Subject: Delivery aircraft for blood to rural hospitals

Hello,

We run a medical supply base in hilly country. The roads to our hospitals are slow, and blood has a short life. We need a small fixed-wing drone that flies a stored route, drops one parcel over the hospital yard and comes back to base. We will buy 60 a year, each with a stand for preparing it on the ground. They fly every day and some will be damaged, so we want a sensibly priced working machine, neither the cheapest nor a showpiece.

The parcel is our standard carton, 250 x 140 x 130 mm, with its parachute folded 5 mm thick on top. It weighs 1.5 kg. The round trip is up to 100 km on one charge, with the drop halfway.

There is no runway. Our catapult pushes on two side pins, 10 mm in diameter and 280 mm over their tips, at up to 10 g. For recovery we stretch a 6 mm wire across the approach. The aircraft must catch it at 25 m/s and will be stopped at up to 10 g, above a soft mat. On our routes, allow for gusts of 4.3 g.

With the parcel aboard it may weigh 15 kg at most, so that two people can lift it onto the catapult. Our preparation bays take a span of 2.2 m and a length of 2.1 m, ready to fly.

It must stay controllable if any one control-surface drive, or the supply feeding it, fails. It flies in rain and stands in strong sun. One person must be able to change the battery without tools.

Please tell us what you propose.

Regards,
Head of flight operations

# The design

## Three hard pulls and one drop

I budget 13 kg at launch. My sum of the pieces comes nearer 13.75 kg, and the structure is sized for that.

- Launch: 13.75 x 98.1 = 1,350 N, or 675 N on each pin.
- Catch, parcel gone: 12.25 x 98.1 = 1,200 N at the hook.
- Gust: 13.75 x 9.81 x 4.3 = 580 N, or 290 N on each half wing, taken 440 mm out.
- Control loads: 35 m/s in air of 1.1 kg/m³, a pressure of 674 Pa.

## What goes where

| Choice | Taken | Rejected, and why |
|---|---|---|
| Parcel | Under the wing, centred 26 mm behind the balance point; battery ahead | In the nose, where the battery now is: the drop would move the balance 1.5 x 219 / 12.2 = 27 mm aft, more than the estimated stability margin of just under a tenth of the chord. Here it moves 3 mm |
| Thrust | Two pushers above the wing | One nose propeller: would meet the wire first on a low approach, and one fault ends all thrust |
| Tail | Upright V, 92° between panels | Fin and tailplane: three panels to build and join instead of two, for the same four drives |
| Wire catch | Hook on a hinged rod | Fixed rod: its claw would hang 816 x sin 60° = 707 mm below the pivot, which stands only about 260 mm up on the cradle |

The wing has 0.38 m² and a span of 2.0 m. The tail panels total about 0.07 m², some 0.92 m behind the balance point. That gives volume coefficients near 0.43 in pitch and 0.04 in yaw.

The 210 mm propellers sit 172 mm out and 114 mm up. Their tips pass the pod's shoulder by about 15 mm, which limits their diameter.

## A wing held by two carbon strips

Two 15 x 2 mm carbon caps run unbroken through the root, about 20 mm apart between centres. The gust bends the root by 290 x 0.395 = 115 N m, so each cap carries 5.7 kN, or 190 MPa. A 6 mm plywood web joins them. Its tongue through the root rib is 14 mm deep: at 7 mm it would see 10 MPa of shear if skins and caps took none, and birch plywood stands about that much. At 14 mm it sees 5 MPa, and some 1.5 mm of rib is left above and below it. Foam fills the section and supports 0.9 mm skins. Four M5 bolts hold the wing to two aluminium beams between the pod's side rails.

## The path of the catch

The hook's springs and hinge let the rod line up with the pull. The claw's throat lies on the rod's axis, so the 8 x 4 mm carbon tube sees mainly tension: 1,200 / 29.3 = 41 MPa at its pin holes. The 6 mm pivot spans two cheeks 47 mm apart between centres. It bends by 1,200 / 4 x (47 - 6) = 12.3 N m, or 580 MPa, hence a class 12.9 screw. From there the pull goes through an aluminium keel and two rails into three plywood frames.

Two springs give 0.95 N m with the hook down. At 25 m/s the rod's drag is about 1.8 N at 0.4 m, or 0.7 N m. The claw adds drag and the hook's weight helps, so the margin is small; stiffer springs have to be worked out.

When the hook hits its stop, the rod whips with an estimated 17 N m. On the 6 mm neck of a screwed-in ferrule that would be 800 MPa. The steel yields near 900, and a break leaves nothing to catch the wire with. Ferrule and knuckle are therefore one piece of 42CrMo4, without a neck: around the rod's seat, 11 mm outside and 8.1 mm inside, the whip gives 184 MPa.

For launch, a 16 mm bar joins the two pins through the pod and their bending moments cancel in it. A push at a pin's very tip gives 675 x 0.037 = 25 N m where the hexagon collar ends, or 254 MPa, so the pins are of 7075-T6.

## Letting the parcel fall

Two doors open through 90°. The bay gives the carton 4 mm a side at the top and 6.5 mm at the mouth, so it can fall without an ejector.

If the carton sags onto the doors' free edges in a gust, each door sees 32 N x 84 mm = 2.7 N m. The crank stands near dead centre: the link passes 3 mm from the servo's axis and 17.4 mm from the hinge. The servo therefore holds only 0.46 N m.

Stalled against the shut door, the servo could pull the link with over 300 N and crush the ABS eye, or run past dead centre, and the parcel could drop anywhere on the route. Software is to stop it short. Should that fail, a printed stop under each servo's upper screw catches the crank after 0.2 mm, some 12° before dead centre, with about 1.0 / 0.021 = 48 N.

## Drives

| Axis | Needed, N m | Available, N m |
|---|---|---|
| Propeller, climb | 0.35 at 18,000 rpm | 0.36 peak |
| Propeller, cruise | 0.18 | 0.25 rated |
| Inner aileron | 0.0204 m² x 0.051 m x 674 Pa x 0.5 = 0.35 | 0.5 rated |
| Inner ruddervator, same method | 0.05 | 0.3 rated |
| Door servo, holding | 0.46 | 1.0 at stall |
| Hook latch, friction | 10 N x 0.3 x 17 mm = 0.05 | 0.3 rated |

The motors drive directly on their own ball bearings. At 450 rpm/V and 17 A they give 0.36 N m. Servos are bought with steel gears and ball-raced outputs. Inner surfaces run from one 6 V supply and outer ones from another.

## Pieces at 60 a year

| Pieces | Material and process | What it asks of the shape |
|---|---|---|
| Pod halves, hatch, doors, wing skins | ASA, thermoformed | Pod deck and belly slope 3° for draft; edges routed |
| Nose, fairings, nacelles, tail, crank stops | ASA, filament printed | A flat end to stand on, leaning inner walls |
| Pylons | Resin, printed | Fine air passages |
| Frames, side rails, webs | Plywood, laser-cut; two frames then bevelled on the router | Flat, tabs in slots |
| Ailerons | Cedar, routed | Straight wedges |
| Horns, door ribs, tail covers | ABS, laser-cut | Flat |
| Keel, claw | 6061-T6, milled | Side profile with few drilled directions |
| Hook knuckle with its ferrule | 42CrMo4, turned and milled, hardened, tempered | Ferrule round on the rod's axis, with a radius where it meets the knuckle |
| Cradle | 18 mm plywood, routed | Flat boards, screwed |

Laminated shells would be lighter, but each needs hand lay-up. ASA stands sun and needs it only for the glass tape on its seams.

Bought parts include motors, controllers, servos, propellers, carbon tubes and strips, and 84 lithium-ion cells: 84 x 3.6 V x 3.3 Ah = 998 Wh.

## Leads that let the wing come off

Power and signal leads cross the avionics deck in loops, so the wing lifts far enough to unplug it. They run out through a 14 x 10 mm channel behind the spar. Tail leads go through the boom. Each controller rides on its motor's tray and plugs in as the motor slides home.

## Building and servicing

Frames, rails, boards and doors go together first, while everything is open. The pod halves close over them, then come boom, hook, tail and wing. Propellers are last. A motor comes out after its propeller and six radial screws.

For a battery change, two rubber bands come off, the hatch lifts, one plug and one strap open, and the pack comes out by its handle.

## Check against the brief

| Target | Verdict |
|---|---|
| Carton and 1.5 kg | Fits, with 4 mm a side at the tightest; the drop is to be tested |
| 100 km | To be tested. With a fifth of the charge kept back, glide ratio times drive efficiency must reach 4.7 even if the parcel stayed aboard; I expect about 6 |
| Catapult pins | Met: 10 mm, 280 mm over tips |
| 10 g launch | Pin shanks pass: 254 MPa, where 7075-T6 yields near 500. Not so their studs: if a collar lifts, 675 x 0.045 = 30 N m puts 1,300 MPa on the 6.2 mm neck. A thicker neck or enough preload has to be worked out, then the whole path tested |
| 6 mm wire, 10 g catch | Wire fits; strength under pull and whip, and the hook staying down at 25 m/s, to be tested |
| 4.3 g gust | Caps pass: 190 MPa, where carbon strip stands some 1,000 in compression; web root sees about half of what its plywood stands; to be tested |
| 15 kg | Not shown yet: the estimate of 13.75 kg leaves only 8 %; to be weighed, and lightened if over |
| Span 2.2 m, length 2.1 m | Met: 2.0 m and 1.84 m with the hook up |
| One surface drive or supply lost | Split surfaces and supplies provided; control to be tested in flight |
| Battery without tools | Met |
| Rain and sun | To be tested |
| Middle price | Not costed; parts and labour have to be priced at 60 a year |
| Stored route | Receiver and flight board are in the model; the software isn't, and needs testing on the route |
| Daily flying, some damage | Wing and motors can be swapped. Life not shown: fatigue of pins, hook and wing root is still to be calculated |
| Stand with each | Drawn: the plywood cradle |

Weak spots. All three are open and must be settled:

- **Launch speed.** At 25 m/s the wing needs a lift coefficient of 1.03; at 22 m/s it needs 1.33, close to stall. The buyer has yet to confirm that the catapult gives at least 25 m/s; if it doesn't, the wing must grow.
- **Climb torque.** The margin is 3 %, and a low battery cannot hold 18,000 rpm. A stronger motor with more rpm/V must be chosen.
- **One flight processor.** It commands every surface, so the split drives do not cover its failure, and 13 kg could fall on whoever is below. For flying over people, this is a miss. A second one with its own motion sensors must take over; its place on the board and the changeover have to be worked out and tested.

## Not yet fit to fly over people

The model that follows doesn't have the second flight processor. That holds up its release, since a failure of the only one could bring the aircraft down on someone.

design.py (build123d, millimetres) builds the pieces and their assembly, and ends with product, the parts list, where each made piece names the folder of its shop programs. Its other words: bodies: what moves as one, the first standing still; joins: how the copies of a body hold; joints: a tree, each at 0 in the pose drawn; stops: copies that meet at the end of a range; loops: pins that close a linkage; springs: their two ends; cables: drawn only; order: each copy with the way it comes from, and how far; show: about six seconds of the product at work; yearly: how many are made in a year; spec: the ratings, loads, sizes and flows of such a product; drives: what moves each axis; tools: tool points with their payload; balances: it walks, flies, swims or balances. Part 1 of 5:

FILE: design.py
"""Aircraft frame: x forward, y to the left, z up from the boom's axis, origin just behind the launch pins."""

import math
from bisect import bisect
from functools import cache

from build123d import *


LEFT, RIGHT = 1, -1
SIDES = (LEFT, RIGHT)
GLUE, TRIM = 0.1, 0.08  # bond line; how far a formed edge stays off its parting plane
YEARLY = 60

POD_WALL = 1.6
CROWN = 3  # deck and belly fall away from the middle by this angle, which is the draft of the halves
NOSE_TIP, NOSE_JOINT, CONE_JOINT, CONE_END = 369, 156, -570, -690
POD_ROWS = [  # x, half width, top, bottom, upper corner (across, high), lower corner (across, high), bulge, chine
    (CONE_END, 17.5, 18, -18, 16.5, 16, 16.5, 16, 0, 1),
    (-660, 21, 20, -21, 17, 17, 19, 18, 0, 1),
    (-635, 26, 22, -28, 15, 15, 22, 22, 0, 4),
    (-612, 32, 23, -42, 14, 14, 24, 24, 0, 9),
    (-595, 36, 23.5, -55, 13, 13, 25, 25, 0, 14),
    (CONE_JOINT, 43, 24.5, -70, 12, 12, 26, 26, 0, 18),
    (-500, 62, 28, -107, 14, 13, 30, 28, 0, 24),
    (-430, 79, 32, -139, 20, 16, 32, 30, 0, 28),
    (-375, 88, 36, -157, 26, 20, 31, 30, 3, 29),
    (-335, 92, 41, -159, 30, 24, 30, 30, 10, 29),
    (-310, 92, 46, -159, 30, 24, 30, 30, 10, 29),
    (-283, 92, 63, -159, 24, 22, 30, 30, 10, 29),
    (-224, 92, 78, -159, 20, 20, 30, 30, 10, 29),
    (-90, 92, 86, -159, 20, 20, 30, 30, 10, 29),
    (30, 92, 87, -159, 20, 20, 30, 30, 10, 29),
    (NOSE_JOINT, 88, 88, -156, 21, 21, 31, 31, 10, 27),
    (200, 85, 87, -150, 34, 38, 42, 44, 7, 22),
    (250, 79, 79, -137, 58, 72, 60, 72, 1, 14),
    (290, 69, 61, -119, 61, 76, 61, 76, 0, 6),
    (325, 53, 30, -92, 49, 53, 49, 53, 0, 2),
    (350, 35, 0, -65, 32.5, 28, 32.5, 28, 0, 1),
    (364, 17, -17, -46, 16, 12.5, 16, 12.5, 0, 0.4),
    (NOSE_TIP, 2, -29, -33, 1.8, 1.6, 1.8, 1.6, 0, 0.1),
]
POD_HALF = 92
FAIRING_START, FAIRING_END, COWL_START, HATCH_START = -396, -224, -76, 17
FAIRING_LIP = 4  # the rear fairing's front edge turns down onto the wing and is bonded all across, so that no rain gets under it
DECK_EDGE = [(FAIRING_START, 15), (-305, 24), (-283, 54.5), (-60, 62.5), (HATCH_START, 63.5), (NOSE_JOINT + 5, 63.5)]  # upper edge of the halves
SEAM = 0.3
HUMP_BASE, HUMP_WALL = 16, 1.2
HUMP_ROWS = [(-642, 5, 20), (-620, 14, 32), (-598, 20, 41), (-565, 26, 47), (-505, 34, 54), (-447, 38, 53),
             (-393, 38, 47), (-340, 33, 44), (-305, 24, 43)]  # x, half width, top
BELLY_COVER = [(-523, -112), (-521, -95, 4), (-478, -91), (-372, -130), (-361, -150, 12), (-361, -170), (-523, -170)]
BELLY_OPENING = [(-470, -170), (-470, -116.5, 11), (-382, -146, 11), (-382, -170)]  # under the cover
BELLY_SCREWS = [(-475, -102), (-441, -116), (-402, -129)]
COVER_WALL, BELLY_SKID = 1.2, (-385, 13, 3.5)  # the skid's place, radius and height
DISC_AT, DISC_D, DISC_T = (-411, -48), 87, 1.5
ARMING_AT, ARMING_HOLE, ARMING_SIZE = (-414, -24), 25, (21, 10)
ARMING_DEPTH, ARMING_WAIST, ARMING_HEAD = 8, (4, 14), 19  # the grip stands out of the skin
LANCE = [(-536, -58, 3), (-360, -70, 20), (-314, -54, 3), (-358, -35, 20), (-535, -26, 3)]
LANCE_RIB = [(-535, -49), (-392, -55, 2), (-386, -51, 2), (-392, -46, 2), (-535, -38)]
LANCE_T, LANCE_RIB_T = 4, 9.5
STAY_D, STAY_R, STAY_END = 6, 13, (-610, -50)
BAND_W, BAND_T = 8, 1.5
LUG_AT, LUG_REACH, LUG_D, LUG_COLLAR, LUG_T = (3, -40), 140, 10, (16, 8), 3
LUG_SCREWS = [(-14, -12), (2, -12), (-14, -30)]
LUG_PAD, LAUNCH_BEAM_D, LAUNCH_BEAM_THREAD = (-22, 13.5, -57, -6), 16, 15
BAND_X, BAND_END, BAND_KNOB = 19, -31, (13, 5)
SADDLE_X, SADDLE_W, SADDLE_T, NOSE_SEAL_T, NOSE_SEAL_SQUEEZE = (-222, -76), 6, 2, 4, 1.4
SILL_Z, SILL_T, TAPE_W, TAPE_T = (55, 69), 1.2, 25, 0.2
HUMP_SCREWS, HUMP_SEAT = [(-500, y) for y in (-16, 16)], 3

FRAME_T, RAIL_T, SLOT_PLAY = 6, 4, 0.25
KEY_HOLE = 7  # lets a key through to the screws of nose and keel
NOSE_FRAME, MAIN_FRAME, BAY_FRAME, MID_FRAME, BOOM_FRAME = 150, 14, -334, -490, CONE_JOINT  # rear faces
PAD_T, RAIL_BOTTOM, RAIL_NECK = 8, -117, (-108, 5)
RAIL_Y = POD_HALF - POD_WALL - GLUE - PAD_T - RAIL_T
RAIL_TABS, RAIL_FRONT_TAB = [(-105, -75), (-35, -5)], (-80, -30)
REAR_RAIL_Y, REAR_RAIL_T, REAR_RAIL_HEAD, REAR_RAIL, REAR_RAIL_TAIL = 22, 4, (-64, -13), (-56, -20), (-50, -26)
REAR_RAIL_END, REAR_RAIL_SCREWS = -599, [(-578, -38), (-592, -38)]
DECK_Z, DECK_TABS, TAB = -12, (-280, -160, -40), 40
FLOOR_Z = -116
NOSE_SCREWS = [(y, z) for y in (-60, 60) for z in (-143, 74)]
BEAM, BEAM_H, BEAM_XS, BEAM_THREAD, BEAM_END_Z = 12, 20, (-68, -205), 14, -5
FAIRING_SCREWS, BOSS_D, INSERT_L = [(-62, 70), (62, 70)], 10, 6

# ---- Doors and parcel
DOOR_SEAM, DOOR_GAP = -134, 3
DOOR_X = (-323, 11)
DOOR_AXIS, DOOR_OPEN = (84, -140), 90
DOOR_RIB_T, DOOR_RIB_X, DOOR_PIN, DOOR_BUSH_D = 3, (-320, 3), 4, 6
DOOR_SHOULDER, DOOR_THREAD, DOOR_BAR, DOOR_BAR_X, DOOR_SADDLE_X = 10, 6, 8, (-326, 12), (-216, -107)
DOOR_END_PLAY = 0.5  # between each end of the bar and its bush; the pivots' heads stand clear of the frames
DOOR_HORN, DOOR_HORN_ANGLE = 26, 150
DOOR_SERVO_AT, DOOR_CRANK, DOOR_CRANK_ANGLE = (52, -88), 21, 116  # shut, the crank stands near dead centre
CRANK_STOP, CRANK_STOP_TOP, CRANK_STOP_FRONT = [(14, 3.5), (26, 3.15)], 33, 1.5  # flank, along and off the shut crank's axis, 0.2 clear of its side; top above the servo's shaft; front ahead of the crank's middle
PARCEL, PARCEL_X, PARCEL_DROP = (250, 140, 130), -160, 420
LINER_WALL, LINER_PLAY, LINER_MOUTH, LINER_GRIP = 1.6, 4, 6.5, 24  # play a side at the deck and at the mouth, for a carton that bulges
DOOR_STOP_W, DOOR_STOP_GAP = 120, 0.1  # each liner's end wall runs on down to the doors, which shut against it

# ---- Battery: cells of size 18650 in two banks, 12 columns in series of 7 in parallel; its weight brings the balance to 32% of the mean chord
CELL_D, CELL_L, CELL_PITCH, CELL_COLUMNS, CELL_ROWS = 18.4, 65, 20, 6, 7
BUS_T, BUS_W, HOLDER_T, HOLDER, INSULATOR_T, INSULATOR_AIR = 0.3, 14, 8, (122, 142), 2, 0.7
COPPER_T, COPPER_W, WELD_HOLE = 1, 16, 7
CASE, CASE_WALL, LID_T = (126, 141, 156), 1.6, 3
CELLS_Z, CELLS_TOP, LID_TOP = CASE_WALL + HOLDER[1] / 2, CASE_WALL + HOLDER[1], CASE[2] + LID_T
STRAP, STRAP_X, STRAP_LAP = (20, 1.5), 20, 60
HANDLE_X, HANDLE_SPAN, HANDLE_H, HANDLE_D = -3, 96, 32, 10
PACK_VENTS, PACK_VENT_D = [(46, y) for y in (-24, 24)], 20

# ---- Wing. Each half is laid out on its flat underside
WING_AT, INCIDENCE, DIHEDRAL = (-282, 55), 2, 0.6
WING_ROWS = [(0, -48, -283), (625, -71, -267), (942, -114, -239)]  # y, leading edge, trailing edge
TIP_ROWS = [(942, -114, -239, 1), (962, -121, -233.5, 0.9), (980, -132, -228.5, 0.72), (992, -146, -225, 0.5), (998, -162, -223.5, 0.3), (1000, -178, -223, 0.14)]
TIP_RISE = 5  # the tip sweeps up toward its end
THICKNESS, PARTING, TRAILING, WEDGE = 0.104, 4, 1.6, 0.205
SKIN, ROOT_GAP = 0.9, 0.4
HINGE_X, HINGE_GAP, STRIP_W, STRIP_T = -220, 1, 13, 0.5
AILERON_SPANS = {"inner": (225, 624), "outer": (626, 941)}
AILERON_HORNS = {"inner": 590, "outer": 660}
AILERON_BEVEL, AILERON_THROW = 30, 20
SPAR_X, SPAR_HALF, CAP_W, CAP_T, WEB_T, WEB_TONGUE = -125, 720, 15, 2, 6, (5, 19)  # carbon caps on a plywood web
CENTRE_RIB_HALF, ROOT_TAPE_X, CORE_NOSE = 12, (-240, COWL_START - 0.2), 0.12  # the core reaches this far along the nose's upper curve
REAR_SPAR_T, RIB_Y, RIB_T, RIB_FOOT, BOLT_SEAT = 4, 45, 30, 1.5, 10
CORE_SPAN, CHANNEL_X, CHANNEL_W, CHANNEL_H = (61, 931), -150, 14, 10
LEAD_SLOT, SKIN_PORT, BOLT_PORT = (148, 184), 20, 11
ROOT_WINDOW = (-212, -60, 64)
COVER, COVER_T = (-212, -131.5, 529, 681), 1  # carries both aileron servos
COVER_SCREWS, NUT_ROOM = [(x, y) for x in (-206, -137.5) for y in (535, 605, 675)], (7, 7)
PYLON_Y, PYLON_X, PROBE_Z, STATIC_PORT = 490, -179, -34, (-15, -33)
PYLON_ROWS = [(0, 29, -33, 6), (-32, 28, -30, 5.5), (-48, 0, -28, 4)]  # z, front, rear, half width
PYLON_FLANGE, PYLON_SCREWS, PYLON_PORT = (69, 25, 1.6), [(-18, y) for y in (-8.5, 8.5)], (-8, 20, 9)  # port: rear, front, half width
SENSOR, SENSOR_X, NIPPLE, STATIC_X, PITOT_X = (18, 14, 8), 3, (3, 5), -1, 7

# ---- Nacelles, each laid out from the middle of its rear rim
NACELLE_AT, NACELLE_R, NACELLE_WALL = (-297, 172, 114), 26, 1.6
NACELLE_ROWS = [(0, 26, 26, -26, 0), (65, 26, 26, -26, 0), (88, 26, 24.5, -28, -3), (115, 25.5, 21, -48, -12),
                (150, 24, 12, -56, -24), (182, 20, -2, -52, -32), (203, 13, -17, -46, -34), (213, 5, -30, -40, -35)]  # x, half width, top, bottom, widest
MOUNT_D, MOUNT_BORE, MOUNT_T, MOUNT_L, MOUNT_SCREW_X, MOUNT_SCREWS = 49, 41, 3, 9, 5, 6
MOTOR_D, MOTOR_L, MOTOR_PCD, SHAFT_D, PROP_BORE = 36, 54, 25, 8, 6
VENT_D, VENT_PCD, DRAIN_X, DRAIN_D = 11, 29.6, (88, 116), 4
INLET_ROWS, INLET_Z = [(165, 5, 14), (213, 5, 30)], (-27, -11)  # x, inner and outer edge: one in each cheek of the nose, facing forward
BACKPLATE_X, BACKPLATE_T, HUB_D, HUB_T = -6.5, 3, 16, 10
SPINNER_D, SPINNER_L, SPINNER_WALL, SPINNER_SCREW_R, SPINNER_SEAT = 46, 46, 1.4, 15, 9
SPINNER_FLOOR = 2  # on either side of the blades it ties the skirt to its screw
BLADE_ROWS = [(6, 12, 8, 40, 0), (22, 15, 5, 40, 0), (42, 23, 3, 28, -0.5), (65, 20, 2, 19, -2), (88, 13, 1.4, 14, -4), (105, 5, 1, 12, -6)]  # radius, chord, thickness, pitch angle, rake
PROP_ANGLES = {LEFT: 62, RIGHT: 40}
ESC, ESC_X, ESC_PLUG, ESC_SOCKET = (52, 26, 11), 87, (10, 14, 6), (14, 18, 10)
TRAY_T, TRAY_W, TRAY_Z, TRAY_TOP, TRAY_SCREWS = 1, 28, -16, -4, [(y, -8) for y in (-9, 9)]
LEAD_HOLES = [(-4.8, 3.4), (-1, 3.4), (3.5, 1.8)]  # place across the wing's channel and diameter of each motor lead

# ---- Boom and tail. Each panel is laid out along its span, with z to the inner face of the left one
BOOM_D, BOOM_WALL, BOOM_X = 30, 1, (-1045, -446)
BOOM_PORT_X, BOOM_PORT_D = -951, 8
BOOM_PIN_X, BOOM_PIN_HOLE, SOCKET_D, SOCKET_Z, NUT_SEAT = -458, 4.1, 35, (-21, 23), 17.5  # the pin is reached through the belly opening
VEE, JOINER_D, JOINER_X, JOINER_BORE = 44, 34, (-1162, -992), 26
TAIL_ROWS = [(24, -1010, -1123, 13.5), (124, -1019, -1123, 13), (260, -1069, -1140, 9)]  # span, leading edge, hinge, thickness
TAIL_TIP_ROWS = [(260.1, -1069, -1162, 1), (296, -1078.5, -1158, 0.8), (303, -1082, -1157.5, 0.6), (306, -1089, -1157, 0.3)]
TAIL_TE, TAIL_WEDGE, TAIL_GAP, TAIL_THROW = -1162, 0.085, 1, 25
TAIL_HORNS = {"inner": 112, "outer": 152}
TAIL_SPAR_X, TAIL_SPAR_D, TAIL_SPAR, TAIL_PIN_X, TAIL_WAY_X, TAIL_WAY_D = -1058, 6, (6, 166), -1108, -1069, 7
TIP_PIN_XS = (-1088, -1108)
TAIL_SKIN = 1.15
TAIL_CELLS = [[(23, -1013, -1053.5), (124, -1022, -1053.5), (166, -1038, -1053.5)], [(23, -1074, -1104.5), (65, -1074, -1104.5)], [(39, -1106, -1114), (65, -1106, -1114)],
              [(181, -1045.5, -1077), (246, -1069, -1084)], [(181, -1078.5, -1121), (237, -1086, -1127)]]  # span, front, rear
SLIT, SLIT_DEPTH = 0.7, 6
SKID, SKID_Y, SKID_T = [(-1161, -10), (-1158, -39, 2), (-1138, -35), (-1087, -15), (-1087, -10)], 5.5, 3
TAIL_EYE_Z, TAIL_EYE_D, TAIL_EYE_X = -10, 10, (-1200, -1146)
JOINER_SEAM, JOINER_HOLES, JOINER_SLOT = (-3, 2, 0.3), [(-1157, 5), (-1151, 5)], (-1021, -1009, -3, -1)  # seam: height, width, depth

# ---- Servos: length, thickness, height along the shaft, shaft from the near end
WING_SERVO, TAIL_SERVO = (30, 10, 35, 6), (23.5, 8, 26.5, 6)
ARM_T, ARM_GAP, WING_ARM, TAIL_ARM = 2, 2, 15, 13
ROD_D, ROD_R, ROD_OFFSET, ROD_TAIL, ROD_HOLE, ROD_L = 2, 2.1, 3.3, 4.5, 2.2, 32  # hard-drawn wire
KEEPER_D, KEEPER_T, KEEPER_GAP = 5, 1.3, 1.7
HORN_T, WING_HORN, TAIL_HORN = 2, (-1.5, 13), (-4, 13)  # the horn's eye from the hinge line
HORN_TONGUES = {"wing": (-21, -12), "tail": (-17, -9)}
BLISTER, BLISTER_WALL = (-14, 22, 9, 15), 1  # rear, front, half width, height; from the servo's shaft
TAIL_LAND, TAIL_COVER, TAIL_COVER_T, TAIL_COVER_SCREWS = 4, (-1115, -1071.5, 72.5, 174), 1, [(-1090, 77), (-1096, 169.5)]  # carries both servos of a panel
HORN_FOOT, SERVO_SOCKET = (-28, -7.5, 6), (3.5, 7, 4)  # rear, front and half width

# ---- Hook
HOOK_AT, HOOK_DROP, HOOK_D, HOOK_END = (-648, -35), 60, 8, -1440
KEEL_W, CHEEK_T, KNUCKLE_W, KNUCKLE_R, KNUCKLE_L, PIVOT_D = 2 * REAR_RAIL_Y, 3, 12, 6.5, 31, 6
KEEL_BOLTS, CHEEK_BOLTS, STUD_AT = (-29, -47), [(-620, -49), (-633, -51.5)], (-677, -64)
STOP_REACH, STOP_D, STOP_BAR, STOP_THREAD = 19, 11, 8, 10
BUSH_D, BUSH_FLANGE, BUSH_BORE = 8, 22, 6.2  # the bore closes as the bush is pressed in
SPRING_WIRE, SPRING_R, SPRING_LEGS, SPRING_PITCH, SPRING_ANGLES = 2.2, 14.5, (14, 25), 2.5, (-10, 219)
SPRING_PRELOAD = 60
FERRULE_D, FERRULE_L, ROD_SEAT = 11, 23, 19
FERRULE_ROOT = 1  # radius where the ferrule meets the knuckle; they are one piece, since it bears the rod's whip when the hook strikes its stop
CLAW_SEAT, ROD_PIN_D, CLAW_PIN_X, FERRULE_PIN_Z = 45, 2, 24, 16  # the rod is bonded and pinned at both ends
LATCH_AT, LATCH_OPEN, LATCH_T = (-1071, -21.7), 50, 2

# ---- Avionics
BOARD_T, STANDOFF, BOARD_MOUNT = 1.6, 8, (10, 15, 4.5)  # the rubber mount's diameter, height and depth of thread
POWER_BOARD, POWER_X, POWER_HOLES = (120, 110), -62, [(x, y) for x in (-55, 55) for y in (-50, 50)]
FLIGHT_BOARD, FLIGHT_X, FLIGHT_HOLES = (90, 100), -190, [(x, y) for x in (-40, 40) for y in (-45, 45)]
POWER_PLUGS = {"battery": (46, 0), "backup": (46, 26), "arming": (20, -40), "left motor": (-28, 40), "right motor": (-28, -40), "supplies": (-53, 0)}
FLIGHT_PLUGS = {"supplies": (38, 0), "battery": (38, 25), "left wing": (14, 44), "right wing": (14, -44), "left door": (-18, 44),
                "right door": (-18, -44), "tail": (-39, 0), "receiver": (-39, 30), "modem": (-39, -28), "backup": (38, -25)}
MODEM, MODEM_AT = (50, 40, 12), (-290, -42)
BACKUP, BACKUP_AT = (62, 34, 18), (-23, 36)  # on the left rail, under the front fairing
RECEIVER, RECEIVER_X, RECEIVER_PORT = (30, 30, 9), -470, (-432, 21, 12)
RECEIVER_TOP = 42
PUCK_AT, PUCK, PUCK_PORT = (-342, -22), (18, 7), 4

# ---- Cradle, in floor coordinates
PITCH, HEIGHT, LIFT = 7, 373, 720
PLY, POST_Y, POST_X, POST_W, POST_H = 18, 107, 2, 93, 368
REAR_POST_X, REAR_POST_W, REAR_POST_H = -795, 80, 275
GUSSET, CROSS_BOARD_H = (80, 83), 110
POST_SCREWS = [(8, 9), (38, 58)]
REAR_SCREWS, GUSSET_SCREW_Z = (-25, 25), 70


# ---- Frames of reference
def frame(origin, x_dir, z_dir):
    return Plane(origin, x_dir, z_dir).location


def facing(origin, z_dir):
    return Plane(origin=origin, z_dir=z_dir).location


def at(place, *point):
    return (place * Pos(*point)).position


def way(place, *direction):
    return at(place, *direction) - place.position


def polar(r, angle, centre=(0, 0)):
    return centre[0] + r * math.cos(math.radians(angle)), centre[1] + r * math.sin(math.radians(angle))


def across(x):
    """A flat piece that stands across the aircraft, its rear face at x."""
    return Plane.YZ.offset(x).location


def alongside(y, thickness):
    """A flat piece that stands lengthwise, its inner face at y."""
    return Plane.XZ.offset(-max(y, y + math.copysign(thickness, y))).location


AIR = Pos(0, 0, HEIGHT) * Rot(0, -PITCH, 0)
WING = Pos(WING_AT[0], 0, WING_AT[1]) * Rot(0, -INCIDENCE, 0) * Pos(-WING_AT[0], 0, 0)
HALF = {s: WING * Rot(s * DIHEDRAL, 0, 0) for s in SIDES}
PANEL = {s: Rot(s * VEE, 0, 0) for s in SIDES}
ENGINE = {s: Pos(NACELLE_AT[0], s * NACELLE_AT[1], NACELLE_AT[2]) for s in SIDES}
HOOK = frame((HOOK_AT[0], 0, HOOK_AT[1]), (1, 0, 0), (0, -1, 0))
BATTERY = Pos((MAIN_FRAME + FRAME_T + NOSE_FRAME) / 2, 0, FLOOR_Z + RAIL_T)


# ---- Outlines and bodies that the pieces are cut from
def outline(points):
    """A face through corners (x, y), or (x, y, radius) where they are rounded."""
    corners = []
    for before, here, after in zip([points[-1], *points], points, [*points[1:], points[0]]):
        p, r = Vector(*here[:2]), here[2] if len(here) > 2 else 0
        u, v = (Vector(*before[:2]) - p).normalized(), (Vector(*after[:2]) - p).normalized()
        half = math.radians(u.get_angle(v)) / 2
        corners.append([p + u * (r / math.tan(half)), p + (u + v).normalized() * (r / math.sin(half) - r), p + v * (r / math.tan(half))] if r else [p])
    arcs = [Edge.make_three_point_arc(*c) for c in corners if len(c) == 3]
    lines = [Edge.make_line(a[-1], b[0]) for a, b in zip(corners, [*corners[1:], corners[0]]) if (a[-1] - b[0]).length > 1e-6]
    face = Face(Wire(arcs + lines))
    return face if face.normal_at().Z > 0 else -face


def patch(x0, x1, y0, y1, r=0):
    return outline([(x0, y0, r), (x1, y0, r), (x1, y1, r), (x0, y1, r)])


def prism(face, y0=-150, y1=150):
    """A side-view outline drawn out across the aircraft."""
    return Solid.extrude(Plane.XZ.offset(-y0) * face, (0, y1 - y0, 0))


def block(x0, x1, y0, y1, z0, z1):
    return Solid.make_box(abs(x1 - x0), abs(y1 - y0), abs(z1 - z0), Plane((min(x0, x1), min(y0, y1), min(z0, z1))))


def rod(d, start, end):
    return Solid.make_cylinder(d / 2, (Vector(end) - Vector(start)).length, Plane(origin=start, z_dir=Vector(end) - Vector(start)))


def between(rows, x):
    """The row at x, on straight lines through the given rows."""
    k = min(max(bisect([r[0] for r in rows], x) - 1, 0), len(rows) - 2)
    t = (x - rows[k][0]) / (rows[k + 1][0] - rows[k][0])
    return [a + (b - a) * t for a, b in zip(rows[k][1:], rows[k + 1][1:])]


def faired(rows, x):
    """The row at x, on smooth curves that pass through the given rows and never overshoot them."""
    if not rows[0][0] < x < rows[-1][0]:
        return between(rows, x)
    k = bisect([r[0] for r in rows], x) - 1
    h = rows[k + 1][0] - rows[k][0]
    t = (x - rows[k][0]) / h

    def slope(i, c):
        p, q = ((rows[j + 1][c] - rows[j][c]) / (rows[j + 1][0] - rows[j][0]) for j in (max(i - 1, 0), min(i, len(rows) - 2)))
        return 2 * p * q / (p + q) if p * q > 0 else 0

    return [(1 + 2 * t) * (1 - t) ** 2 * rows[k][c] + t * (1 - t) ** 2 * h * slope(k, c) + t * t * (3 - 2 * t) * rows[k + 1][c]
            + t * t * (t - 1) * h * slope(k + 1, c) for c in range(1, len(rows[0]))]


def steps(a, b, count):
    return [a + (b - a) * k / count for k in range(count + 1)]


def quarter(a, corner, b):
    """The poles of a quarter ellipse from a to b."""
    pull = 4 / 3 * math.tan(math.pi / 8)
    return [a, a + (corner - a) * pull, b + (corner - b) * pull, b]


def chain(runs):
    """A wire of lines (two points) and Bezier curves (more)."""
    return Wire([Edge.make_line(*r) if len(r) == 2 else Edge.make_bezier(*r) for r in runs])


def both_sides(runs):
    return [*runs, *([Vector(p.X, -p.Y, p.Z) for p in reversed(r)] for r in reversed(runs))]


def pod_row(x, inset=0):
    """The pod's sizes at x, inset square to the skin."""
    def girth(v):
        return -math.sqrt(NOSE_TIP + 0.1 - min(v, NOSE_TIP))

    rows = [(girth(r[0]), *r[1:]) for r in POD_ROWS]
    row, behind, ahead = (faired(rows, girth(x + dx)) for dx in (0, -1, 1))
    half, top, bottom = (row[i] - sign * inset * math.hypot(1, (ahead[i] - behind[i]) / 2) for i, sign in enumerate((1, 1, -1)))
    shrink = max(inset, row[0] - half)
    return half, top, bottom, *(r - (shrink if x > NOSE_JOINT else inset) for r in row[3:7]), *row[7:]


def pod_runs(x, inset=0):
    """The left half of the pod's section: deck, shoulder, side, bulge, bilge and belly."""
    half, top, bottom, upper_y, upper_z, lower_y, lower_z, bulge, chine = pod_row(x, inset)
    fall, wide = math.tan(math.radians(CROWN)), half + bulge
    high, low = top - half * fall, bottom + wide * fall
    fit = min(1, 0.95 * (high - low) / (upper_z + lower_z + chine))
    upper_y, lower_y = min(upper_y, 0.96 * half), min(lower_y, 0.96 * wide)

    def p(y, z):
        return Vector(x, y, z)

    shoulder = quarter(p(half - upper_y, high + upper_y * fall), p(half, high), p(half, high - upper_z * fit))
    bilge = quarter(p(wide, low + lower_z * fit), p(wide, low), p(wide - lower_y, low - lower_y * fall))
    knee, rise = bilge[0].Z, chine * fit
    swell = [p(half, knee + rise), p(half + bulge / 2, knee + rise * 2 / 3), p(wide, knee + rise / 3), bilge[0]]
    return [[p(0, top), shoulder[0]], shoulder, [shoulder[-1], swell[0]], swell, bilge, [bilge[-1], p(0, bottom)]]


@cache
def pod_body(x0, x1, inset=0):
    """The pod from x0 to x1. All lofts share their stations, so that neighbours meet."""
    stations = list(range(10 * (math.floor(x0 / 10) - 2), min(10 * (math.ceil(x1 / 10) + 2), 320) + 1, 10))
    if x1 > stations[-1]:
        stations += [NOSE_TIP - u * u for u in steps(7, math.sqrt(NOSE_TIP - x1) + 0.3, 8)[1:]]
    return Solid.make_loft([chain(both_sides(pod_runs(x, inset))) for x in stations]) & block(x0, x1 + 2 * (x1 > 320), -150, 150, -200, 150)


def pod_section(x, inset):
    """The pod's section at x as a flat face: y across, z up."""
    face = Face(chain([[Vector(p.Y, p.Z) for p in run] for run in both_sides(pod_runs(x, inset))]))
    return face if face.normal_at().Z > 0 else -face


def on_skin(x, z, side, inset=0):
    """A place on the pod's side, its z axis square to the skin and outward."""
    def point(u, v):
        hits = chain(pod_runs(u, inset)).intersect(Axis((u, 0, v), (0, 1, 0)))
        return Vector(max(tuple(h) for h in hits.vertices()))

    p, n = point(x, z), (point(x, z + 0.5) - point(x, z - 0.5)).cross(point(x + 1, z) - point(x - 1, z))
    return facing((p.X, side * p.Y, p.Z), (n.X, side * n.Y, n.Z))


def under_belly(x, y):
    """A place on the belly, its z axis square to the skin and downward."""
    fall = math.tan(math.radians(CROWN))
    return facing((x, y, pod_row(x)[2] + abs(y) * fall), (pod_row(x + 0.5)[2] - pod_row(x - 0.5)[2], math.copysign(fall, y), -1))


def side_layer(near, far):
    """A layer on the pod's right side, from near to far outside the skin."""
    inner, outer = ([Vector(x, -pod_row(x, -out)[0], -90) for x in steps(-545, -305, 16)] for out in (near, far))
    rim = Wire([Edge.make_spline(inner), Edge.make_line(inner[-1], outer[-1]), Edge.make_spline(outer), Edge.make_line(outer[0], inner[0])])
    return Solid.extrude(Face(rim), (0, 0, 100))


def dome(x, half, top, base):
    return quarter(Vector(x, 0, top), Vector(x, half, top), Vector(x, half, base))


@cache
def hump_body(inset=0):
    sections = []
    for x in steps(HUMP_ROWS[0][0] + 12 * bool(inset), HUMP_ROWS[-1][0] - 8 * bool(inset), 22):
        half, top = faired(HUMP_ROWS, x)
        left, right = both_sides([dome(x, half - inset, top - inset, HUMP_BASE - inset)])
        sections.append(chain([left, [left[-1], right[0]], right]))
    return Solid.make_loft(sections)


def above_edge(x0, x1, lift):
    """All that lies above the upper edge of the pod halves, from x0 to x1."""
    edge = [(x, between(DECK_EDGE, x)[0] + lift) for x in (x0, *(p[0] for p in DECK_EDGE if x0 + 1 < p[0] < x1 - 1), x1)]
    return prism(outline([*edge, (x1, 120), (x0, 120)]))


def wing_runs(y, inset=0, sizes=None):
    """The aerofoil at y: under the nose, over the nose, and from the crest back to the hinge line."""
    lead, trail, full = sizes or (*between(WING_ROWS, abs(y)), 1)
    chord = lead - trail
    crest, knee = lead - 0.3 * chord, HINGE_X if not sizes else trail + 0.15 * chord
    run, top, edge = crest - knee, THICKNESS * chord - inset, TRAILING + WEDGE * (knee - trail) - inset * math.hypot(1, WEDGE)

    def p(x, z):
        return Vector(x, y, PARTING + (z - PARTING) * full if sizes else z)

    nose = lead - inset
    if sizes:
        top = THICKNESS * (WING_ROWS[-1][1] - WING_ROWS[-1][2])
    under = [p(lead - 0.1 * chord, inset), p(lead - 0.04 * chord, inset), p(nose - 0.3, (PARTING + 2 * inset) / 3), p(nose, PARTING)]
    over = [under[-1], p(nose - 0.004 * chord, PARTING + 0.52 * (top - PARTING)), p(lead - 0.14 * chord, top), p(crest, top)]
    back = [over[-1], p(crest - 0.35 * run, top), p(knee + 0.3 * run, edge + 0.3 * run * WEDGE), p(knee, edge)]
    return under, over, back


def aerofoil(y, inset=0):
    """The closed section ahead of the hinge line."""
    under, over, back = wing_runs(y, inset)
    heel = Vector(HINGE_X, y, inset)
    return chain([under, over, back, [back[-1], heel], [heel, under[0]]])


def wing_body(y0, y1, inset=0):
    return Solid.make_loft([aerofoil(y, inset) for y in (y0, *(r[0] for r in WING_ROWS if y0 < r[0] < y1 and r is WING_ROWS[1]), y1)], ruled=True)


def wing_envelope(y, clear):
    """The whole aerofoil at y, a little larger, drawn out straight to both sides; in the aircraft frame."""
    _, over, back = wing_runs(y, -clear)
    trail = between(WING_ROWS, y)[1] - clear
    tail = [Vector(trail, y, TRAILING + clear), Vector(trail, y, -40), Vector(over[0].X, y, -40)]
    face = Face(chain([over, back, [back[-1], tail[0]], tail[:2], tail[1:], [tail[2], over[0]]]))
    return WING * Pos(0, -y - 150, y * math.sin(math.radians(DIHEDRAL))) * Solid.extrude(face, (0, 300, 0))


def wing_height(x, y):
    """The upper skin's outside above the flat underside."""
    return max(v.Z for v in aerofoil(y).intersect(Axis((x, y, -5), (0, 0, 1))).vertices())


def tail_section(span, sizes=None):
    """The tail's symmetric aerofoil: flat flanks from just ahead of the hinge line to the trailing edge."""
    lead, hinge, thick = between(TAIL_ROWS, max(min(span, TAIL_ROWS[-1][0]), TAIL_ROWS[0][0]))
    lead, trail, full = sizes or (lead, TAIL_TE, 1)
    chord, knee = lead - trail, hinge + 3
    crest, top, edge = lead - 0.3 * chord, thick / 2, flank(knee)

    def p(x, z):
        return Vector(x, span, z * full)

    upper = [[p(lead, 0), p(lead, 0.6 * top), p(lead - 0.14 * chord, top), p(crest, top)],
             [p(crest, top), p(crest - 0.35 * (crest - knee), top), p(knee + 12, edge + 12 * TAIL_WEDGE), p(knee, edge)],
             [p(knee, edge), p(trail, flank(TAIL_TE))]]
    lower = [[Vector(q.X, q.Y, -q.Z) for q in reversed(run)] for run in reversed(upper)]
    return chain([*upper, [upper[-1][-1], lower[0][0]], *lower])


def flank(x):
    return 0.6 + TAIL_WEDGE * (x - TAIL_TE)


def tail_body():
    return Solid.make_loft([tail_section(r[0]) for r in TAIL_ROWS], ruled=True)


def tail_hinge(which):
    """A ruddervator's hinge in its left panel: origin at the horn, x forward, y along the hinge, z to the inner face."""
    a, b = TAIL_ROWS[:2] if which == "inner" else TAIL_ROWS[1:]
    span = TAIL_HORNS[which]
    return frame((between(TAIL_ROWS, span)[1], span, 0), (b[0] - a[0], a[2] - b[2], 0), (0, 0, 1))


def servo_shaft(eye, arm, height):
    """How far ahead of the hinge line a servo's shaft lies, for an upright arm and the standard pushrod."""
    return eye[0] + math.sqrt(ROD_L**2 - (height + arm - eye[1]) ** 2)


WING_SERVO_Z = WING_SERVO[1] / 2
WING_PIVOT = (HINGE_X - HINGE_GAP / 2, -STRIP_T / 2)
WING_SHAFT = servo_shaft(WING_HORN, WING_ARM, WING_PIVOT[1] - WING_SERVO_Z)
TAIL_SHAFT = servo_shaft(TAIL_HORN, TAIL_ARM, 0)
DOOR_EYE, DOOR_CRANK_EYE = polar(DOOR_HORN, DOOR_HORN_ANGLE, DOOR_AXIS), polar(DOOR_CRANK, DOOR_CRANK_ANGLE, DOOR_SERVO_AT)
DOOR_LINK = math.dist(DOOR_EYE, DOOR_CRANK_EYE)
CASE_FACE = ARM_T / 2 + ARM_GAP


def mirrored(part):
    with BuildPart() as other:
        add(part.mirror(Plane.XZ))
    return other.part


# ---- Pod
def pod_openings():
    """Side outlines of what is routed out of each half: the open top, the bay and the belly opening."""
    top = outline([(FAIRING_START, 120), (*DECK_EDGE[0], 3.2), *DECK_EDGE[1:], (DECK_EDGE[-1][0], 120)])
    bay = outline([(DOOR_X[0] - 1.5, -190), (DOOR_X[0] - 1.5, DOOR_SEAM, 3.2), (DOOR_X[1] + 2, DOOR_SEAM, 3.2), (DOOR_X[1] + 2, -190)])
    return [top, bay, outline(BELLY_OPENING)]


def on_roof(x, y):
    """A place on the deck behind the wing, its z axis square to the skin and upward."""
    fall = math.tan(math.radians(CROWN))
    return facing((x, y, pod_row(x)[1] - abs(y) * fall), (pod_row(x - 0.5)[1] - pod_row(x + 0.5)[1], math.copysign(fall, y), 1))


def pod_holes(side):
    """The holes drilled in a half: place (z outward) and diameter."""
    holes = [(on_skin(*p, side), 4.5) for p in LUG_SCREWS] + [(on_skin(*LUG_AT, side), LAUNCH_BEAM_D + 0.5)] + [(on_skin(*p, side), 5) for p in BELLY_SCREWS]
    holes += [(on_roof(x, y), 5) for x, y in HUMP_SCREWS if y * side > 0]
    if side == RIGHT:
        return holes + [(on_skin(*ARMING_AT, side), ARMING_HOLE), (under_belly(*PUCK_AT), PUCK_PORT)]
    return holes + [(on_roof(*RECEIVER_PORT[:2]), RECEIVER_PORT[2])]


@cache
def pod_shell():
    with BuildPart() as shell:
        add(pod_body(CONE_JOINT - 4, NOSE_JOINT + 4))
        add(pod_body(CONE_JOINT - 5, NOSE_JOINT + 5, POD_WALL), mode=Mode.SUBTRACT)
    return shell.part


def pod_half(side):
    with BuildPart() as half:
        add(pod_shell())
        add(block(CONE_JOINT, NOSE_JOINT - GLUE, TRIM, 150, -200, 150), mode=Mode.INTERSECT)
        add([prism(face) for face in pod_openings()], mode=Mode.SUBTRACT)
        if side == RIGHT:
            mirror(about=Plane.XZ, mode=Mode.REPLACE)
        add([rod(d, at(place, 0, 0, 4), at(place, 0, 0, -5)) for place, d in pod_holes(side)], mode=Mode.SUBTRACT)
    return half.part


def make_left_pod_half():
    return pod_half(LEFT)


def make_right_pod_half():
    return pod_half(RIGHT)


def make_nose_cover():
    with BuildPart() as nose:
        add(pod_body(NOSE_JOINT, NOSE_TIP))
        roof = Solid.make_cone(0.5, 300, 215, Plane((NOSE_TIP - 6, 0, POD_ROWS[-1][2] - 2), z_dir=(-1, 0, 0)))  # prints without support
        add(pod_body(NOSE_JOINT + 3, NOSE_TIP - 5, POD_WALL) & roof, mode=Mode.SUBTRACT)
        with BuildSketch(Plane.YZ.offset(NOSE_JOINT)):  # the flange's opening
            add(patch(-76, 76, -132, 64, 12))
        extrude(amount=4, mode=Mode.SUBTRACT)
        with BuildSketch(Plane.YZ.offset(NOSE_JOINT + 2)):  # bosses for inserts
            with Locations(NOSE_SCREWS):
                Circle(4.5)
        extrude(amount=INSERT_L)
        with BuildSketch(Plane.YZ.offset(NOSE_JOINT)):
            with Locations(NOSE_SCREWS):
                Circle(2)
        extrude(amount=INSERT_L + 3, mode=Mode.SUBTRACT)
    return nose.part


def make_battery_hatch():
    with BuildPart() as hatch:
        add(pod_shell())
        add(above_edge(HATCH_START + SEAM, NOSE_JOINT - SEAM, TRIM), mode=Mode.INTERSECT)
    return hatch.part


SILL_X, SILL_INSET = (MAIN_FRAME + FRAME_T + 1, NOSE_FRAME - 1), POD_WALL + 1.5 * GLUE + SILL_T


@cache
def make_left_hatch_sill():  # laps behind the hatch's side seam
    x0, x1 = SILL_X
    with BuildPart() as sill:
        add(pod_body(x0 - 1, x1 + 1, SILL_INSET - SILL_T))
        add(pod_body(x0 - 2, x1 + 2, SILL_INSET), mode=Mode.SUBTRACT)
        add(block(x0, x1, 0, 150, *SILL_Z), mode=Mode.INTERSECT)
    return sill.part


def make_right_hatch_sill():
    return mirrored(make_left_hatch_sill())


def seam_tape(x0, x1, roof=False):  # glass tape, laid in resin over the inside of the halves' seam
    inward, half = -1 if roof else 1, TAPE_W / 2
    sections = []
    for x in steps(x0, x1, 6):
        z, rise = pod_row(x, POD_WALL + GLUE)[1 if roof else 2], inward * half * math.tan(math.radians(CROWN))
        vee = [(-half, z + rise), (0, z), (half, z + rise)]
        sections.append(Wire.make_polygon([*((x, y, h) for y, h in vee), *((x, y, h + inward * 1.5 * TAPE_T) for y, h in reversed(vee))]))
    with BuildPart() as tape:
        add(Solid.make_loft(sections))
    return tape.part


@cache
def make_front_fairing():
    with BuildPart() as fairing:
        add(pod_shell())
        add(above_edge(COWL_START, HATCH_START, GLUE), mode=Mode.INTERSECT)
        add(wing_envelope(RIB_Y, 0.9), mode=Mode.SUBTRACT)
        with BuildSketch():  # no feather edge at the shoulders
            add([outline([(COWL_START + x, s * y) for x, y in ((-1, 53), (2.5, 68), (4.5, 74), (12.5, 82), (12.5, 100), (-1, 100))]) for s in SIDES])
        extrude(amount=100, mode=Mode.SUBTRACT)
        for y, z in FAIRING_SCREWS:  # bosses for inserts, behind the main frame
            add(block(MAIN_FRAME - 10, MAIN_FRAME, y - BOSS_D / 2, y + BOSS_D / 2, z - BOSS_D / 2, 100) & pod_body(MAIN_FRAME - 12, MAIN_FRAME + 2, POD_WALL / 2))
            add(rod(4, (MAIN_FRAME, y, z), (MAIN_FRAME - INSERT_L - 2, y, z)), mode=Mode.SUBTRACT)
    return fairing.part


def make_nose_seal():  # foam on the wing's nose, as the front fairing presses it
    with BuildPart() as seal:
        add(HALF[LEFT] * wing_body(-2, POD_HALF + 2, -NOSE_SEAL_T))
        add(HALF[LEFT] * wing_body(-3, POD_HALF + 3, -GLUE / 2), mode=Mode.SUBTRACT)
        add(above_edge(COWL_START, HATCH_START, 4) & block(COWL_START, 0, 0, 150, 0, 150), mode=Mode.INTERSECT)
        add(pod_body(COWL_START - 4, 0, POD_WALL - NOSE_SEAL_SQUEEZE), mode=Mode.INTERSECT)
        mirror(about=Plane.XZ)
    return seal.part


def make_saddle_seal():  # foam under the wing, which presses it by a third on the pod's rim
    return plate(patch(*SADDLE_X, -SADDLE_W / 2, SADDLE_W / 2), SADDLE_T)


def make_rear_fairing():
    with BuildPart() as fairing:
        add([pod_body(FAIRING_START - 4, FAIRING_END + 4), hump_body()])
        add([pod_body(FAIRING_START - 5, FAIRING_END - FAIRING_LIP, POD_WALL), hump_body(HUMP_WALL)], mode=Mode.SUBTRACT)
        add(above_edge(FAIRING_START + 2.5, FAIRING_END, SEAM), mode=Mode.INTERSECT)
        add(wing_envelope(RIB_Y, 0.3), mode=Mode.SUBTRACT)
    return fairing.part


def make_antenna_fairing():
    with BuildPart() as fairing:
        add(hump_body())
        ribs = [block(RECEIVER_X - RECEIVER[0] / 2 - 5, FAIRING_START - 50, s * 9, s * 11, RECEIVER_TOP + GLUE, 80) for s in SIDES]  # for the receiver
        seats = [on_roof(*p) for p in HUMP_SCREWS]
        add(hump_body(HUMP_WALL).cut(*ribs, *(rod(BOSS_D - 1, at(s, 0, 0, -2), at(s, 0, 0, 40)) for s in seats)), mode=Mode.SUBTRACT)
        add([rod(d, at(s, 0, 0, z), at(s, 0, 0, 40)) for s in seats for d, z in ((3.4, -3), (6.4, HUMP_SEAT))], mode=Mode.SUBTRACT)
        add(block(CONE_JOINT + SEAM, FAIRING_START + 1, -60, 60, 0, 80), mode=Mode.INTERSECT)
        add(pod_body(CONE_JOINT - 4, FAIRING_START + 6, -0.05), mode=Mode.SUBTRACT)
    return fairing.part


def make_tail_cone():
    with BuildPart() as cone:
        add([pod_body(CONE_END, CONE_JOINT + 4), hump_body()])
        flange = Plane.YZ.offset(CONE_JOINT) * patch(-34, 34, -61, 19, 16)  # its opening
        add([pod_body(CONE_END + 48, CONE_JOINT + 1, POD_WALL) & Solid.extrude(flange, (-100, 0, 0)), hump_body(HUMP_WALL) & block(-700, CONE_JOINT - 3, -60, 60, 0, 80)], mode=Mode.SUBTRACT)
        split(bisect_by=Plane.YZ.offset(CONE_JOINT - GLUE), keep=Keep.BOTTOM)
        add(rod(BOOM_D + 3 * GLUE, (CONE_END - 1, 0, 0), (CONE_JOINT, 0, 0)), mode=Mode.SUBTRACT)
        add(block(CONE_END - 1, CONE_JOINT - 8, -KEEL_W / 2 - REAR_RAIL_T - 0.4, KEEL_W / 2 + REAR_RAIL_T + 0.4, -90, -17), mode=Mode.SUBTRACT)  # clears the springs as they open
    return cone.part


def make_belly_cover():
    x0, x1 = BELLY_COVER[0][0], BELLY_COVER[-2][0]
    with BuildPart() as cover:
        add(pod_body(x0 - 4, x1 + 4, -COVER_WALL - 0.15))
        x, r, high = BELLY_SKID
        with Locations((x, 0, pod_row(x, -COVER_WALL)[2] + r - high)):
            Sphere(r, rotation=(0, 90, 0))
        add(pod_body(x0 - 5, x1 + 5, -0.15), mode=Mode.SUBTRACT)
        add(prism(outline(BELLY_COVER)), mode=Mode.INTERSECT)
        add([rod(3.4, at(place, 0, 0, 4), at(place, 0, 0, -2)) for place in (on_skin(*p, s) for p in BELLY_SCREWS for s in SIDES)], mode=Mode.SUBTRACT)
    return cover.part


ARMING = frame(on_skin(*ARMING_AT, RIGHT).position, Vector(0, 0, 1).cross(way(on_skin(*ARMING_AT, RIGHT), 0, 0, 1)), way(on_skin(*ARMING_AT, RIGHT), 0, 0, 1))


def make_side_disc():
    with BuildPart() as disc:
        with BuildSketch(Plane.XZ):
            with Locations(DISC_AT):
                Circle(DISC_D / 2)
        extrude(amount=150)
        add(side_layer(GLUE, GLUE + DISC_T), mode=Mode.INTERSECT)
        with Locations(ARMING):
            Box(ARMING_SIZE[0] + 0.4, ARMING_SIZE[1] + 0.4, 10, mode=Mode.SUBTRACT)
    return disc.part


def stay_path():
    """The stay's axis: its seat in the lance, its bend, and its end in the hook keel."""
    x, z = LANCE_RIB[0][0], (LANCE_RIB[0][1] + LANCE_RIB[-1][1]) / 2
    mouth = Vector(x, -pod_row(x, -LANCE_RIB_T / 2)[0], z)
    heading = Vector(-20, pod_row(x + 20)[0] - pod_row(x)[0], 20 * (STAY_END[1] - z) / (x - STAY_END[0])).normalized()
    return mouth - heading * 16, mouth + heading * ((STAY_END[0] - x) / heading.X), Vector(STAY_END[0], -3, STAY_END[1])


def make_lance():
    seat, bend, _ = stay_path()
    with BuildPart() as lance:
        add([side_layer(GLUE, LANCE_T) & prism(outline(LANCE)), side_layer(1, LANCE_RIB_T) & prism(outline(LANCE_RIB))])
        add(side_layer(-1, 2 * GLUE + DISC_T) & rod(DISC_D + 0.6, (DISC_AT[0], 0, DISC_AT[1]), (DISC_AT[0], -150, DISC_AT[1])), mode=Mode.SUBTRACT)
        add(rod(STAY_D + 3 * GLUE, seat + (seat - bend).normalized(), bend), mode=Mode.SUBTRACT)
    return lance.part


def wire_along(points, radius, d):
    with BuildPart() as wire:
        with BuildLine() as path:
            FilletPolyline(*points, radius=radius)
        with BuildSketch(Plane(origin=points[0], z_dir=Vector(points[1]) - Vector(points[0]))):
            Circle(d / 2)
        sweep(path=path.wire())
    return wire.part


def make_stay():
    return wire_along(stay_path(), STAY_R, STAY_D)


def make_nose_band():
    with BuildPart() as band:
        add(pod_body(NOSE_JOINT - 12, NOSE_JOINT + 8, -BAND_T - 0.05))
        add(pod_body(NOSE_JOINT - 13, NOSE_JOINT + 9, -0.05), mode=Mode.SUBTRACT)
        add(block(NOSE_JOINT - BAND_W / 2, NOSE_JOINT + BAND_W / 2, -150, 150, -200, 150), mode=Mode.INTERSECT)
    return band.part


def band_end(play=0):
    """The hatch band's end with its knob, in side view."""
    x0, x1 = BAND_X - BAND_W / 2 - play, BAND_X + BAND_W / 2 + play
    k0, k1, z0, z1 = BAND_X - BAND_KNOB[0] / 2 - play, BAND_X + BAND_KNOB[0] / 2 + play, BAND_END - BAND_KNOB[1] - play, BAND_END
    return outline([(x0, 120), (x0, z1), (k0, z1, 1), (k0, z0, 1), (k1, z0, 1), (k1, z1, 1), (x1, z1), (x1, 120)])


def make_hatch_band():
    with BuildPart() as band:
        with BuildSketch(Plane.YZ.offset(BAND_X)):
            add(pod_section(BAND_X, -BAND_T - 0.05))
            add(pod_section(BAND_X, -0.05), mode=Mode.SUBTRACT)
        extrude(amount=BAND_KNOB[0], both=True)
        add(prism(band_end()), mode=Mode.INTERSECT)
    return band.part


def make_door():
    with BuildPart() as door:
        with BuildSketch(Plane.YZ):
            add(pod_section(PARCEL_X, 0))
            add(pod_section(PARCEL_X, POD_WALL), mode=Mode.SUBTRACT)
            add(patch(0.6, 150, -200, DOOR_SEAM - DOOR_GAP), mode=Mode.INTERSECT)
        extrude(amount=(DOOR_X[1] - DOOR_X[0]) / 2, both=True)
    return door.part


def servo_pocket(which):
    """In plan, the pocket for an aileron servo and its plug."""
    x, y = WING_PIVOT[0] + WING_SHAFT, AILERON_HORNS[which]
    return patch(x - WING_SERVO[3] - 2, CHANNEL_X + 4, y - CASE_FACE - WING_SERVO[2] - 10, y + 4, 3.2)


def disc(x, y, d):
    return Pos(x, y) * Face(Wire.make_circle(d / 2))


PYLON_NUTS = [(PYLON_X + x, PYLON_Y + y) for x, y in PYLON_SCREWS]
WING_NUTS = COVER_SCREWS + PYLON_NUTS


def sensor_pocket(front):
    return patch(PYLON_X + PYLON_PORT[0], front, PYLON_Y - PYLON_PORT[2], PYLON_Y + PYLON_PORT[2], 3.2)

def lower_skin_openings():
    """The root window, the pockets for servos and sensor, then the small holes."""
    return [patch(*ROOT_WINDOW[:2], -12, ROOT_WINDOW[2], 4), *(servo_pocket(w) for w in AILERON_HORNS), sensor_pocket(PYLON_X + PYLON_PORT[1]), *(disc(*p, 5) for p in WING_NUTS)]


def upper_skin_holes():
    return [*((x, RIB_Y, BOLT_PORT) for x in BEAM_XS), (CHANNEL_X, NACELLE_AT[1], SKIN_PORT)]


@cache
def wing_shell():
    with BuildPart() as shell:
        add(wing_body(ROOT_GAP, WING_ROWS[-1][0]))
        add(wing_body(-1, WING_ROWS[-1][0] + 1, SKIN), mode=Mode.SUBTRACT)
    return shell.part


@cache
def make_left_upper_skin():
    with BuildPart() as skin:
        add(wing_shell())
        split(bisect_by=Plane.XY.offset(PARTING + TRIM), keep=Keep.TOP)
        add([rod(d, (x, y, 0), (x, y, 40)) for x, y, d in upper_skin_holes()], mode=Mode.SUBTRACT)
    return skin.part


def make_right_upper_skin():
    return mirrored(make_left_upper_skin())


@cache
def make_left_lower_skin():
    with BuildPart() as skin:
        add(wing_shell())
        split(bisect_by=Plane.XY.offset(PARTING - TRIM), keep=Keep.BOTTOM)
        with BuildSketch():
            add(lower_skin_openings())
        extrude(amount=10, both=True, mode=Mode.SUBTRACT)
    return skin.part


def make_right_lower_skin():
    return mirrored(make_left_lower_skin())


def core_plan():
    """The core's plan: it fills the wing from the rear spar to just behind the skins' seam at the nose, which it backs."""
    front = [(Vector(Edge.make_bezier(*wing_runs(y, SKIN + GLUE)[1]).geom_adaptor().Value(CORE_NOSE)).X, y) for y in (CORE_SPAN[0], WING_ROWS[1][0], CORE_SPAN[1])]
    rear = HINGE_X + REAR_SPAR_T + GLUE
    return outline([*front, (rear, CORE_SPAN[1]), (rear, CORE_SPAN[0])])


def core_windows():
    x0, x1 = CHANNEL_X - CHANNEL_W / 2, CHANNEL_X + CHANNEL_W / 2
    return [*(servo_pocket(w) for w in AILERON_HORNS), patch(x0, x1, *LEAD_SLOT, 3.2), sensor_pocket(x1)]


def nut_rooms():
    """Room for the rivet nuts; those beside the cable channel lie in notches of it."""
    r = NUT_ROOM[0] / 2
    return [patch(CHANNEL_X, x + r, y - r, y + r, r - 0.3) if x > CHANNEL_X else disc(x, y, 2 * r) for x, y in WING_NUTS]


SPAR_YS, CAP_BOTTOM = (0, WING_ROWS[1][0], SPAR_HALF), SKIN + GLUE


@cache
def cap_rows():
    """The upper cap's top, which lies under the skin, at each of the spar's stations."""
    return [(y, round(min(wing_height(SPAR_X + s * CAP_W / 2, y) for s in SIDES) - SKIN - GLUE / 2, 2)) for y in SPAR_YS]


def cap_top(y):
    return between(cap_rows(), abs(y))[0]


def spar_cap(heights):
    """A carbon strip that runs through the root unbroken, sprung to the dihedral; heights: of its underside at the spar's stations."""
    tilt = math.radians(DIHEDRAL)
    left = [(y * math.cos(tilt) - z * math.sin(tilt) * bool(y), y * math.sin(tilt) + z) for y, z in heights]
    under = [*((-y, z) for y, z in reversed(left[1:])), *left]
    with BuildPart() as cap:
        with BuildSketch(Plane.YZ):
            add(outline([*under, *((y, z + CAP_T) for y, z in reversed(under))]))
        extrude(amount=CAP_W / 2, both=True)
    return cap.part


def make_upper_spar_cap():
    return spar_cap([(y, z - CAP_T) for y, z in cap_rows()])


def make_lower_spar_cap():
    return spar_cap([(y, CAP_BOTTOM) for y in (0, SPAR_HALF)])


def make_spar_web():  # its tongue passes through the root rib into the centre rib
    shoulder, low, (z0, z1) = RIB_Y + RIB_T / 2 + 0.5, CAP_BOTTOM + CAP_T + GLUE, WEB_TONGUE
    top = [(y, cap_top(y) - CAP_T - GLUE) for y in (*reversed(SPAR_YS[1:]), shoulder)]
    return plate(outline([(1, z0), (shoulder, z0), (shoulder, low), (SPAR_HALF, low), *top, (shoulder, z1), (1, z1)]), WEB_T)


def spar_seats(y, rise):
    """In side view, what a rib leaves free for the two caps and the web's tongue at y; rise: of the dihedral across it."""
    x0, x1, web = SPAR_X - CAP_W / 2 - GLUE, SPAR_X + CAP_W / 2 + GLUE, WEB_T / 2 + 1.5 * GLUE
    return [patch(x0, x1, -5, CAP_BOTTOM + CAP_T + rise + GLUE / 2), patch(x0, x1, cap_top(y) - CAP_T - 1.5 * GLUE, 30),
            patch(SPAR_X - web, SPAR_X + web, WEB_TONGUE[0] - rise - GLUE, WEB_TONGUE[1] + rise + GLUE)]


def spar_plan(width):
    return patch(SPAR_X - width / 2 - GLUE, SPAR_X + width / 2 + GLUE, 0, SPAR_HALF + 4, 3.05)


@cache
def make_left_wing_core():
    with BuildPart() as core:
        add(wing_body(CORE_SPAN[0] - 1, CORE_SPAN[1] + 1, SKIN + GLUE))
        with BuildSketch():
            add(core_plan())
            add([*core_windows(), spar_plan(WEB_T)], mode=Mode.SUBTRACT)
        extrude(amount=40, mode=Mode.INTERSECT)
        with BuildSketch():
            add(patch(CHANNEL_X - CHANNEL_W / 2, CHANNEL_X + CHANNEL_W / 2, 0, AILERON_HORNS["outer"] - 10, 4.2))
        extrude(amount=SKIN + GLUE + CHANNEL_H, mode=Mode.SUBTRACT)
        with BuildSketch():  # rebates for the caps
            add(spar_plan(CAP_W))
        extrude(amount=CAP_BOTTOM + CAP_T + GLUE, mode=Mode.SUBTRACT)
        floor = [(y, cap_top(y) - CAP_T - GLUE) for y in (*SPAR_YS[:-1], SPAR_HALF - 2)]
        above = Solid.extrude(Plane.YZ.offset(SPAR_X - CAP_W) * outline([*floor, (SPAR_HALF + 5, floor[-1][1]), (SPAR_HALF + 5, 30), (0, 30)]), (2 * CAP_W, 0, 0))
        add(above & Solid.extrude(spar_plan(CAP_W), (0, 0, 30)), mode=Mode.SUBTRACT)
        with BuildSketch():
            add(nut_rooms())
        extrude(amount=NUT_ROOM[1], mode=Mode.SUBTRACT)
    return core.part


def make_right_wing_core():
    return mirrored(make_left_wing_core())


def make_rear_spar():
    ys = (ROOT_GAP + 1, WING_ROWS[1][0], CORE_SPAN[1])
    with BuildPart() as spar:
        with BuildSketch():
            add(outline([(ys[0], SKIN + GLUE), (ys[-1], SKIN + GLUE), *((y, wing_runs(y, SKIN + GLUE)[2][-1].Z) for y in reversed(ys))]))
        extrude(amount=REAR_SPAR_T)
    return spar.part


def make_root_rib():  # stands square to the beams, not to the dihedral
    with BuildPart() as rib:
        add(Solid.extrude(Face(Pos(0, -RIB_Y - RIB_T / 2, 0) * aerofoil(RIB_Y, SKIN + 2 * GLUE)), (0, RIB_T, 0)))
        add(block(HINGE_X + REAR_SPAR_T + GLUE, ROOT_WINDOW[1] + 2, -RIB_T, RIB_T, 0, 30), mode=Mode.INTERSECT)
        with BuildSketch(Plane.XZ):
            add([patch(x - BEAM / 2, x + BEAM / 2, -RIB_FOOT, PARTING) for x in BEAM_XS])
        extrude(amount=RIB_T / 2, both=True)
        with BuildSketch(Plane.XZ):
            add(spar_seats(RIB_Y, RIB_T / 2 * math.tan(math.radians(DIHEDRAL))))
            add([patch(CHANNEL_X - 9, CHANNEL_X + 9, -5, CHANNEL_H + 2, 3), patch(-192, -170, 5, 12, 3)])
        extrude(amount=RIB_T, both=True, mode=Mode.SUBTRACT)
        for x in BEAM_XS:
            add([rod(5.5, (x, 0, -5), (x, 0, 30)), rod(BOLT_PORT, (x, 0, BOLT_SEAT), (x, 0, 30))], mode=Mode.SUBTRACT)
    return rib.part


def make_centre_rib():  # lies under the seam between the wing's halves, and joins them
    rise = CENTRE_RIB_HALF * math.tan(math.radians(DIHEDRAL))
    with BuildPart() as rib:
        add(Solid.extrude(Face(Pos(0, -2 * CENTRE_RIB_HALF, rise / 2) * aerofoil(CENTRE_RIB_HALF, SKIN + 1.5 * GLUE)), (0, 2 * CENTRE_RIB_HALF, 0)))
        add(block(HINGE_X + REAR_SPAR_T + GLUE, 0, -RIB_T, RIB_T, 0, 30), mode=Mode.INTERSECT)
        with BuildSketch(Plane.XZ):
            add([*spar_seats(0, rise), patch(-200, -172, 4, 12, 3), patch(-168, -138, 4, 18, 4), patch(-112, -72, 4, 17, 5)])
        extrude(amount=RIB_T, both=True, mode=Mode.SUBTRACT)
    return rib.part
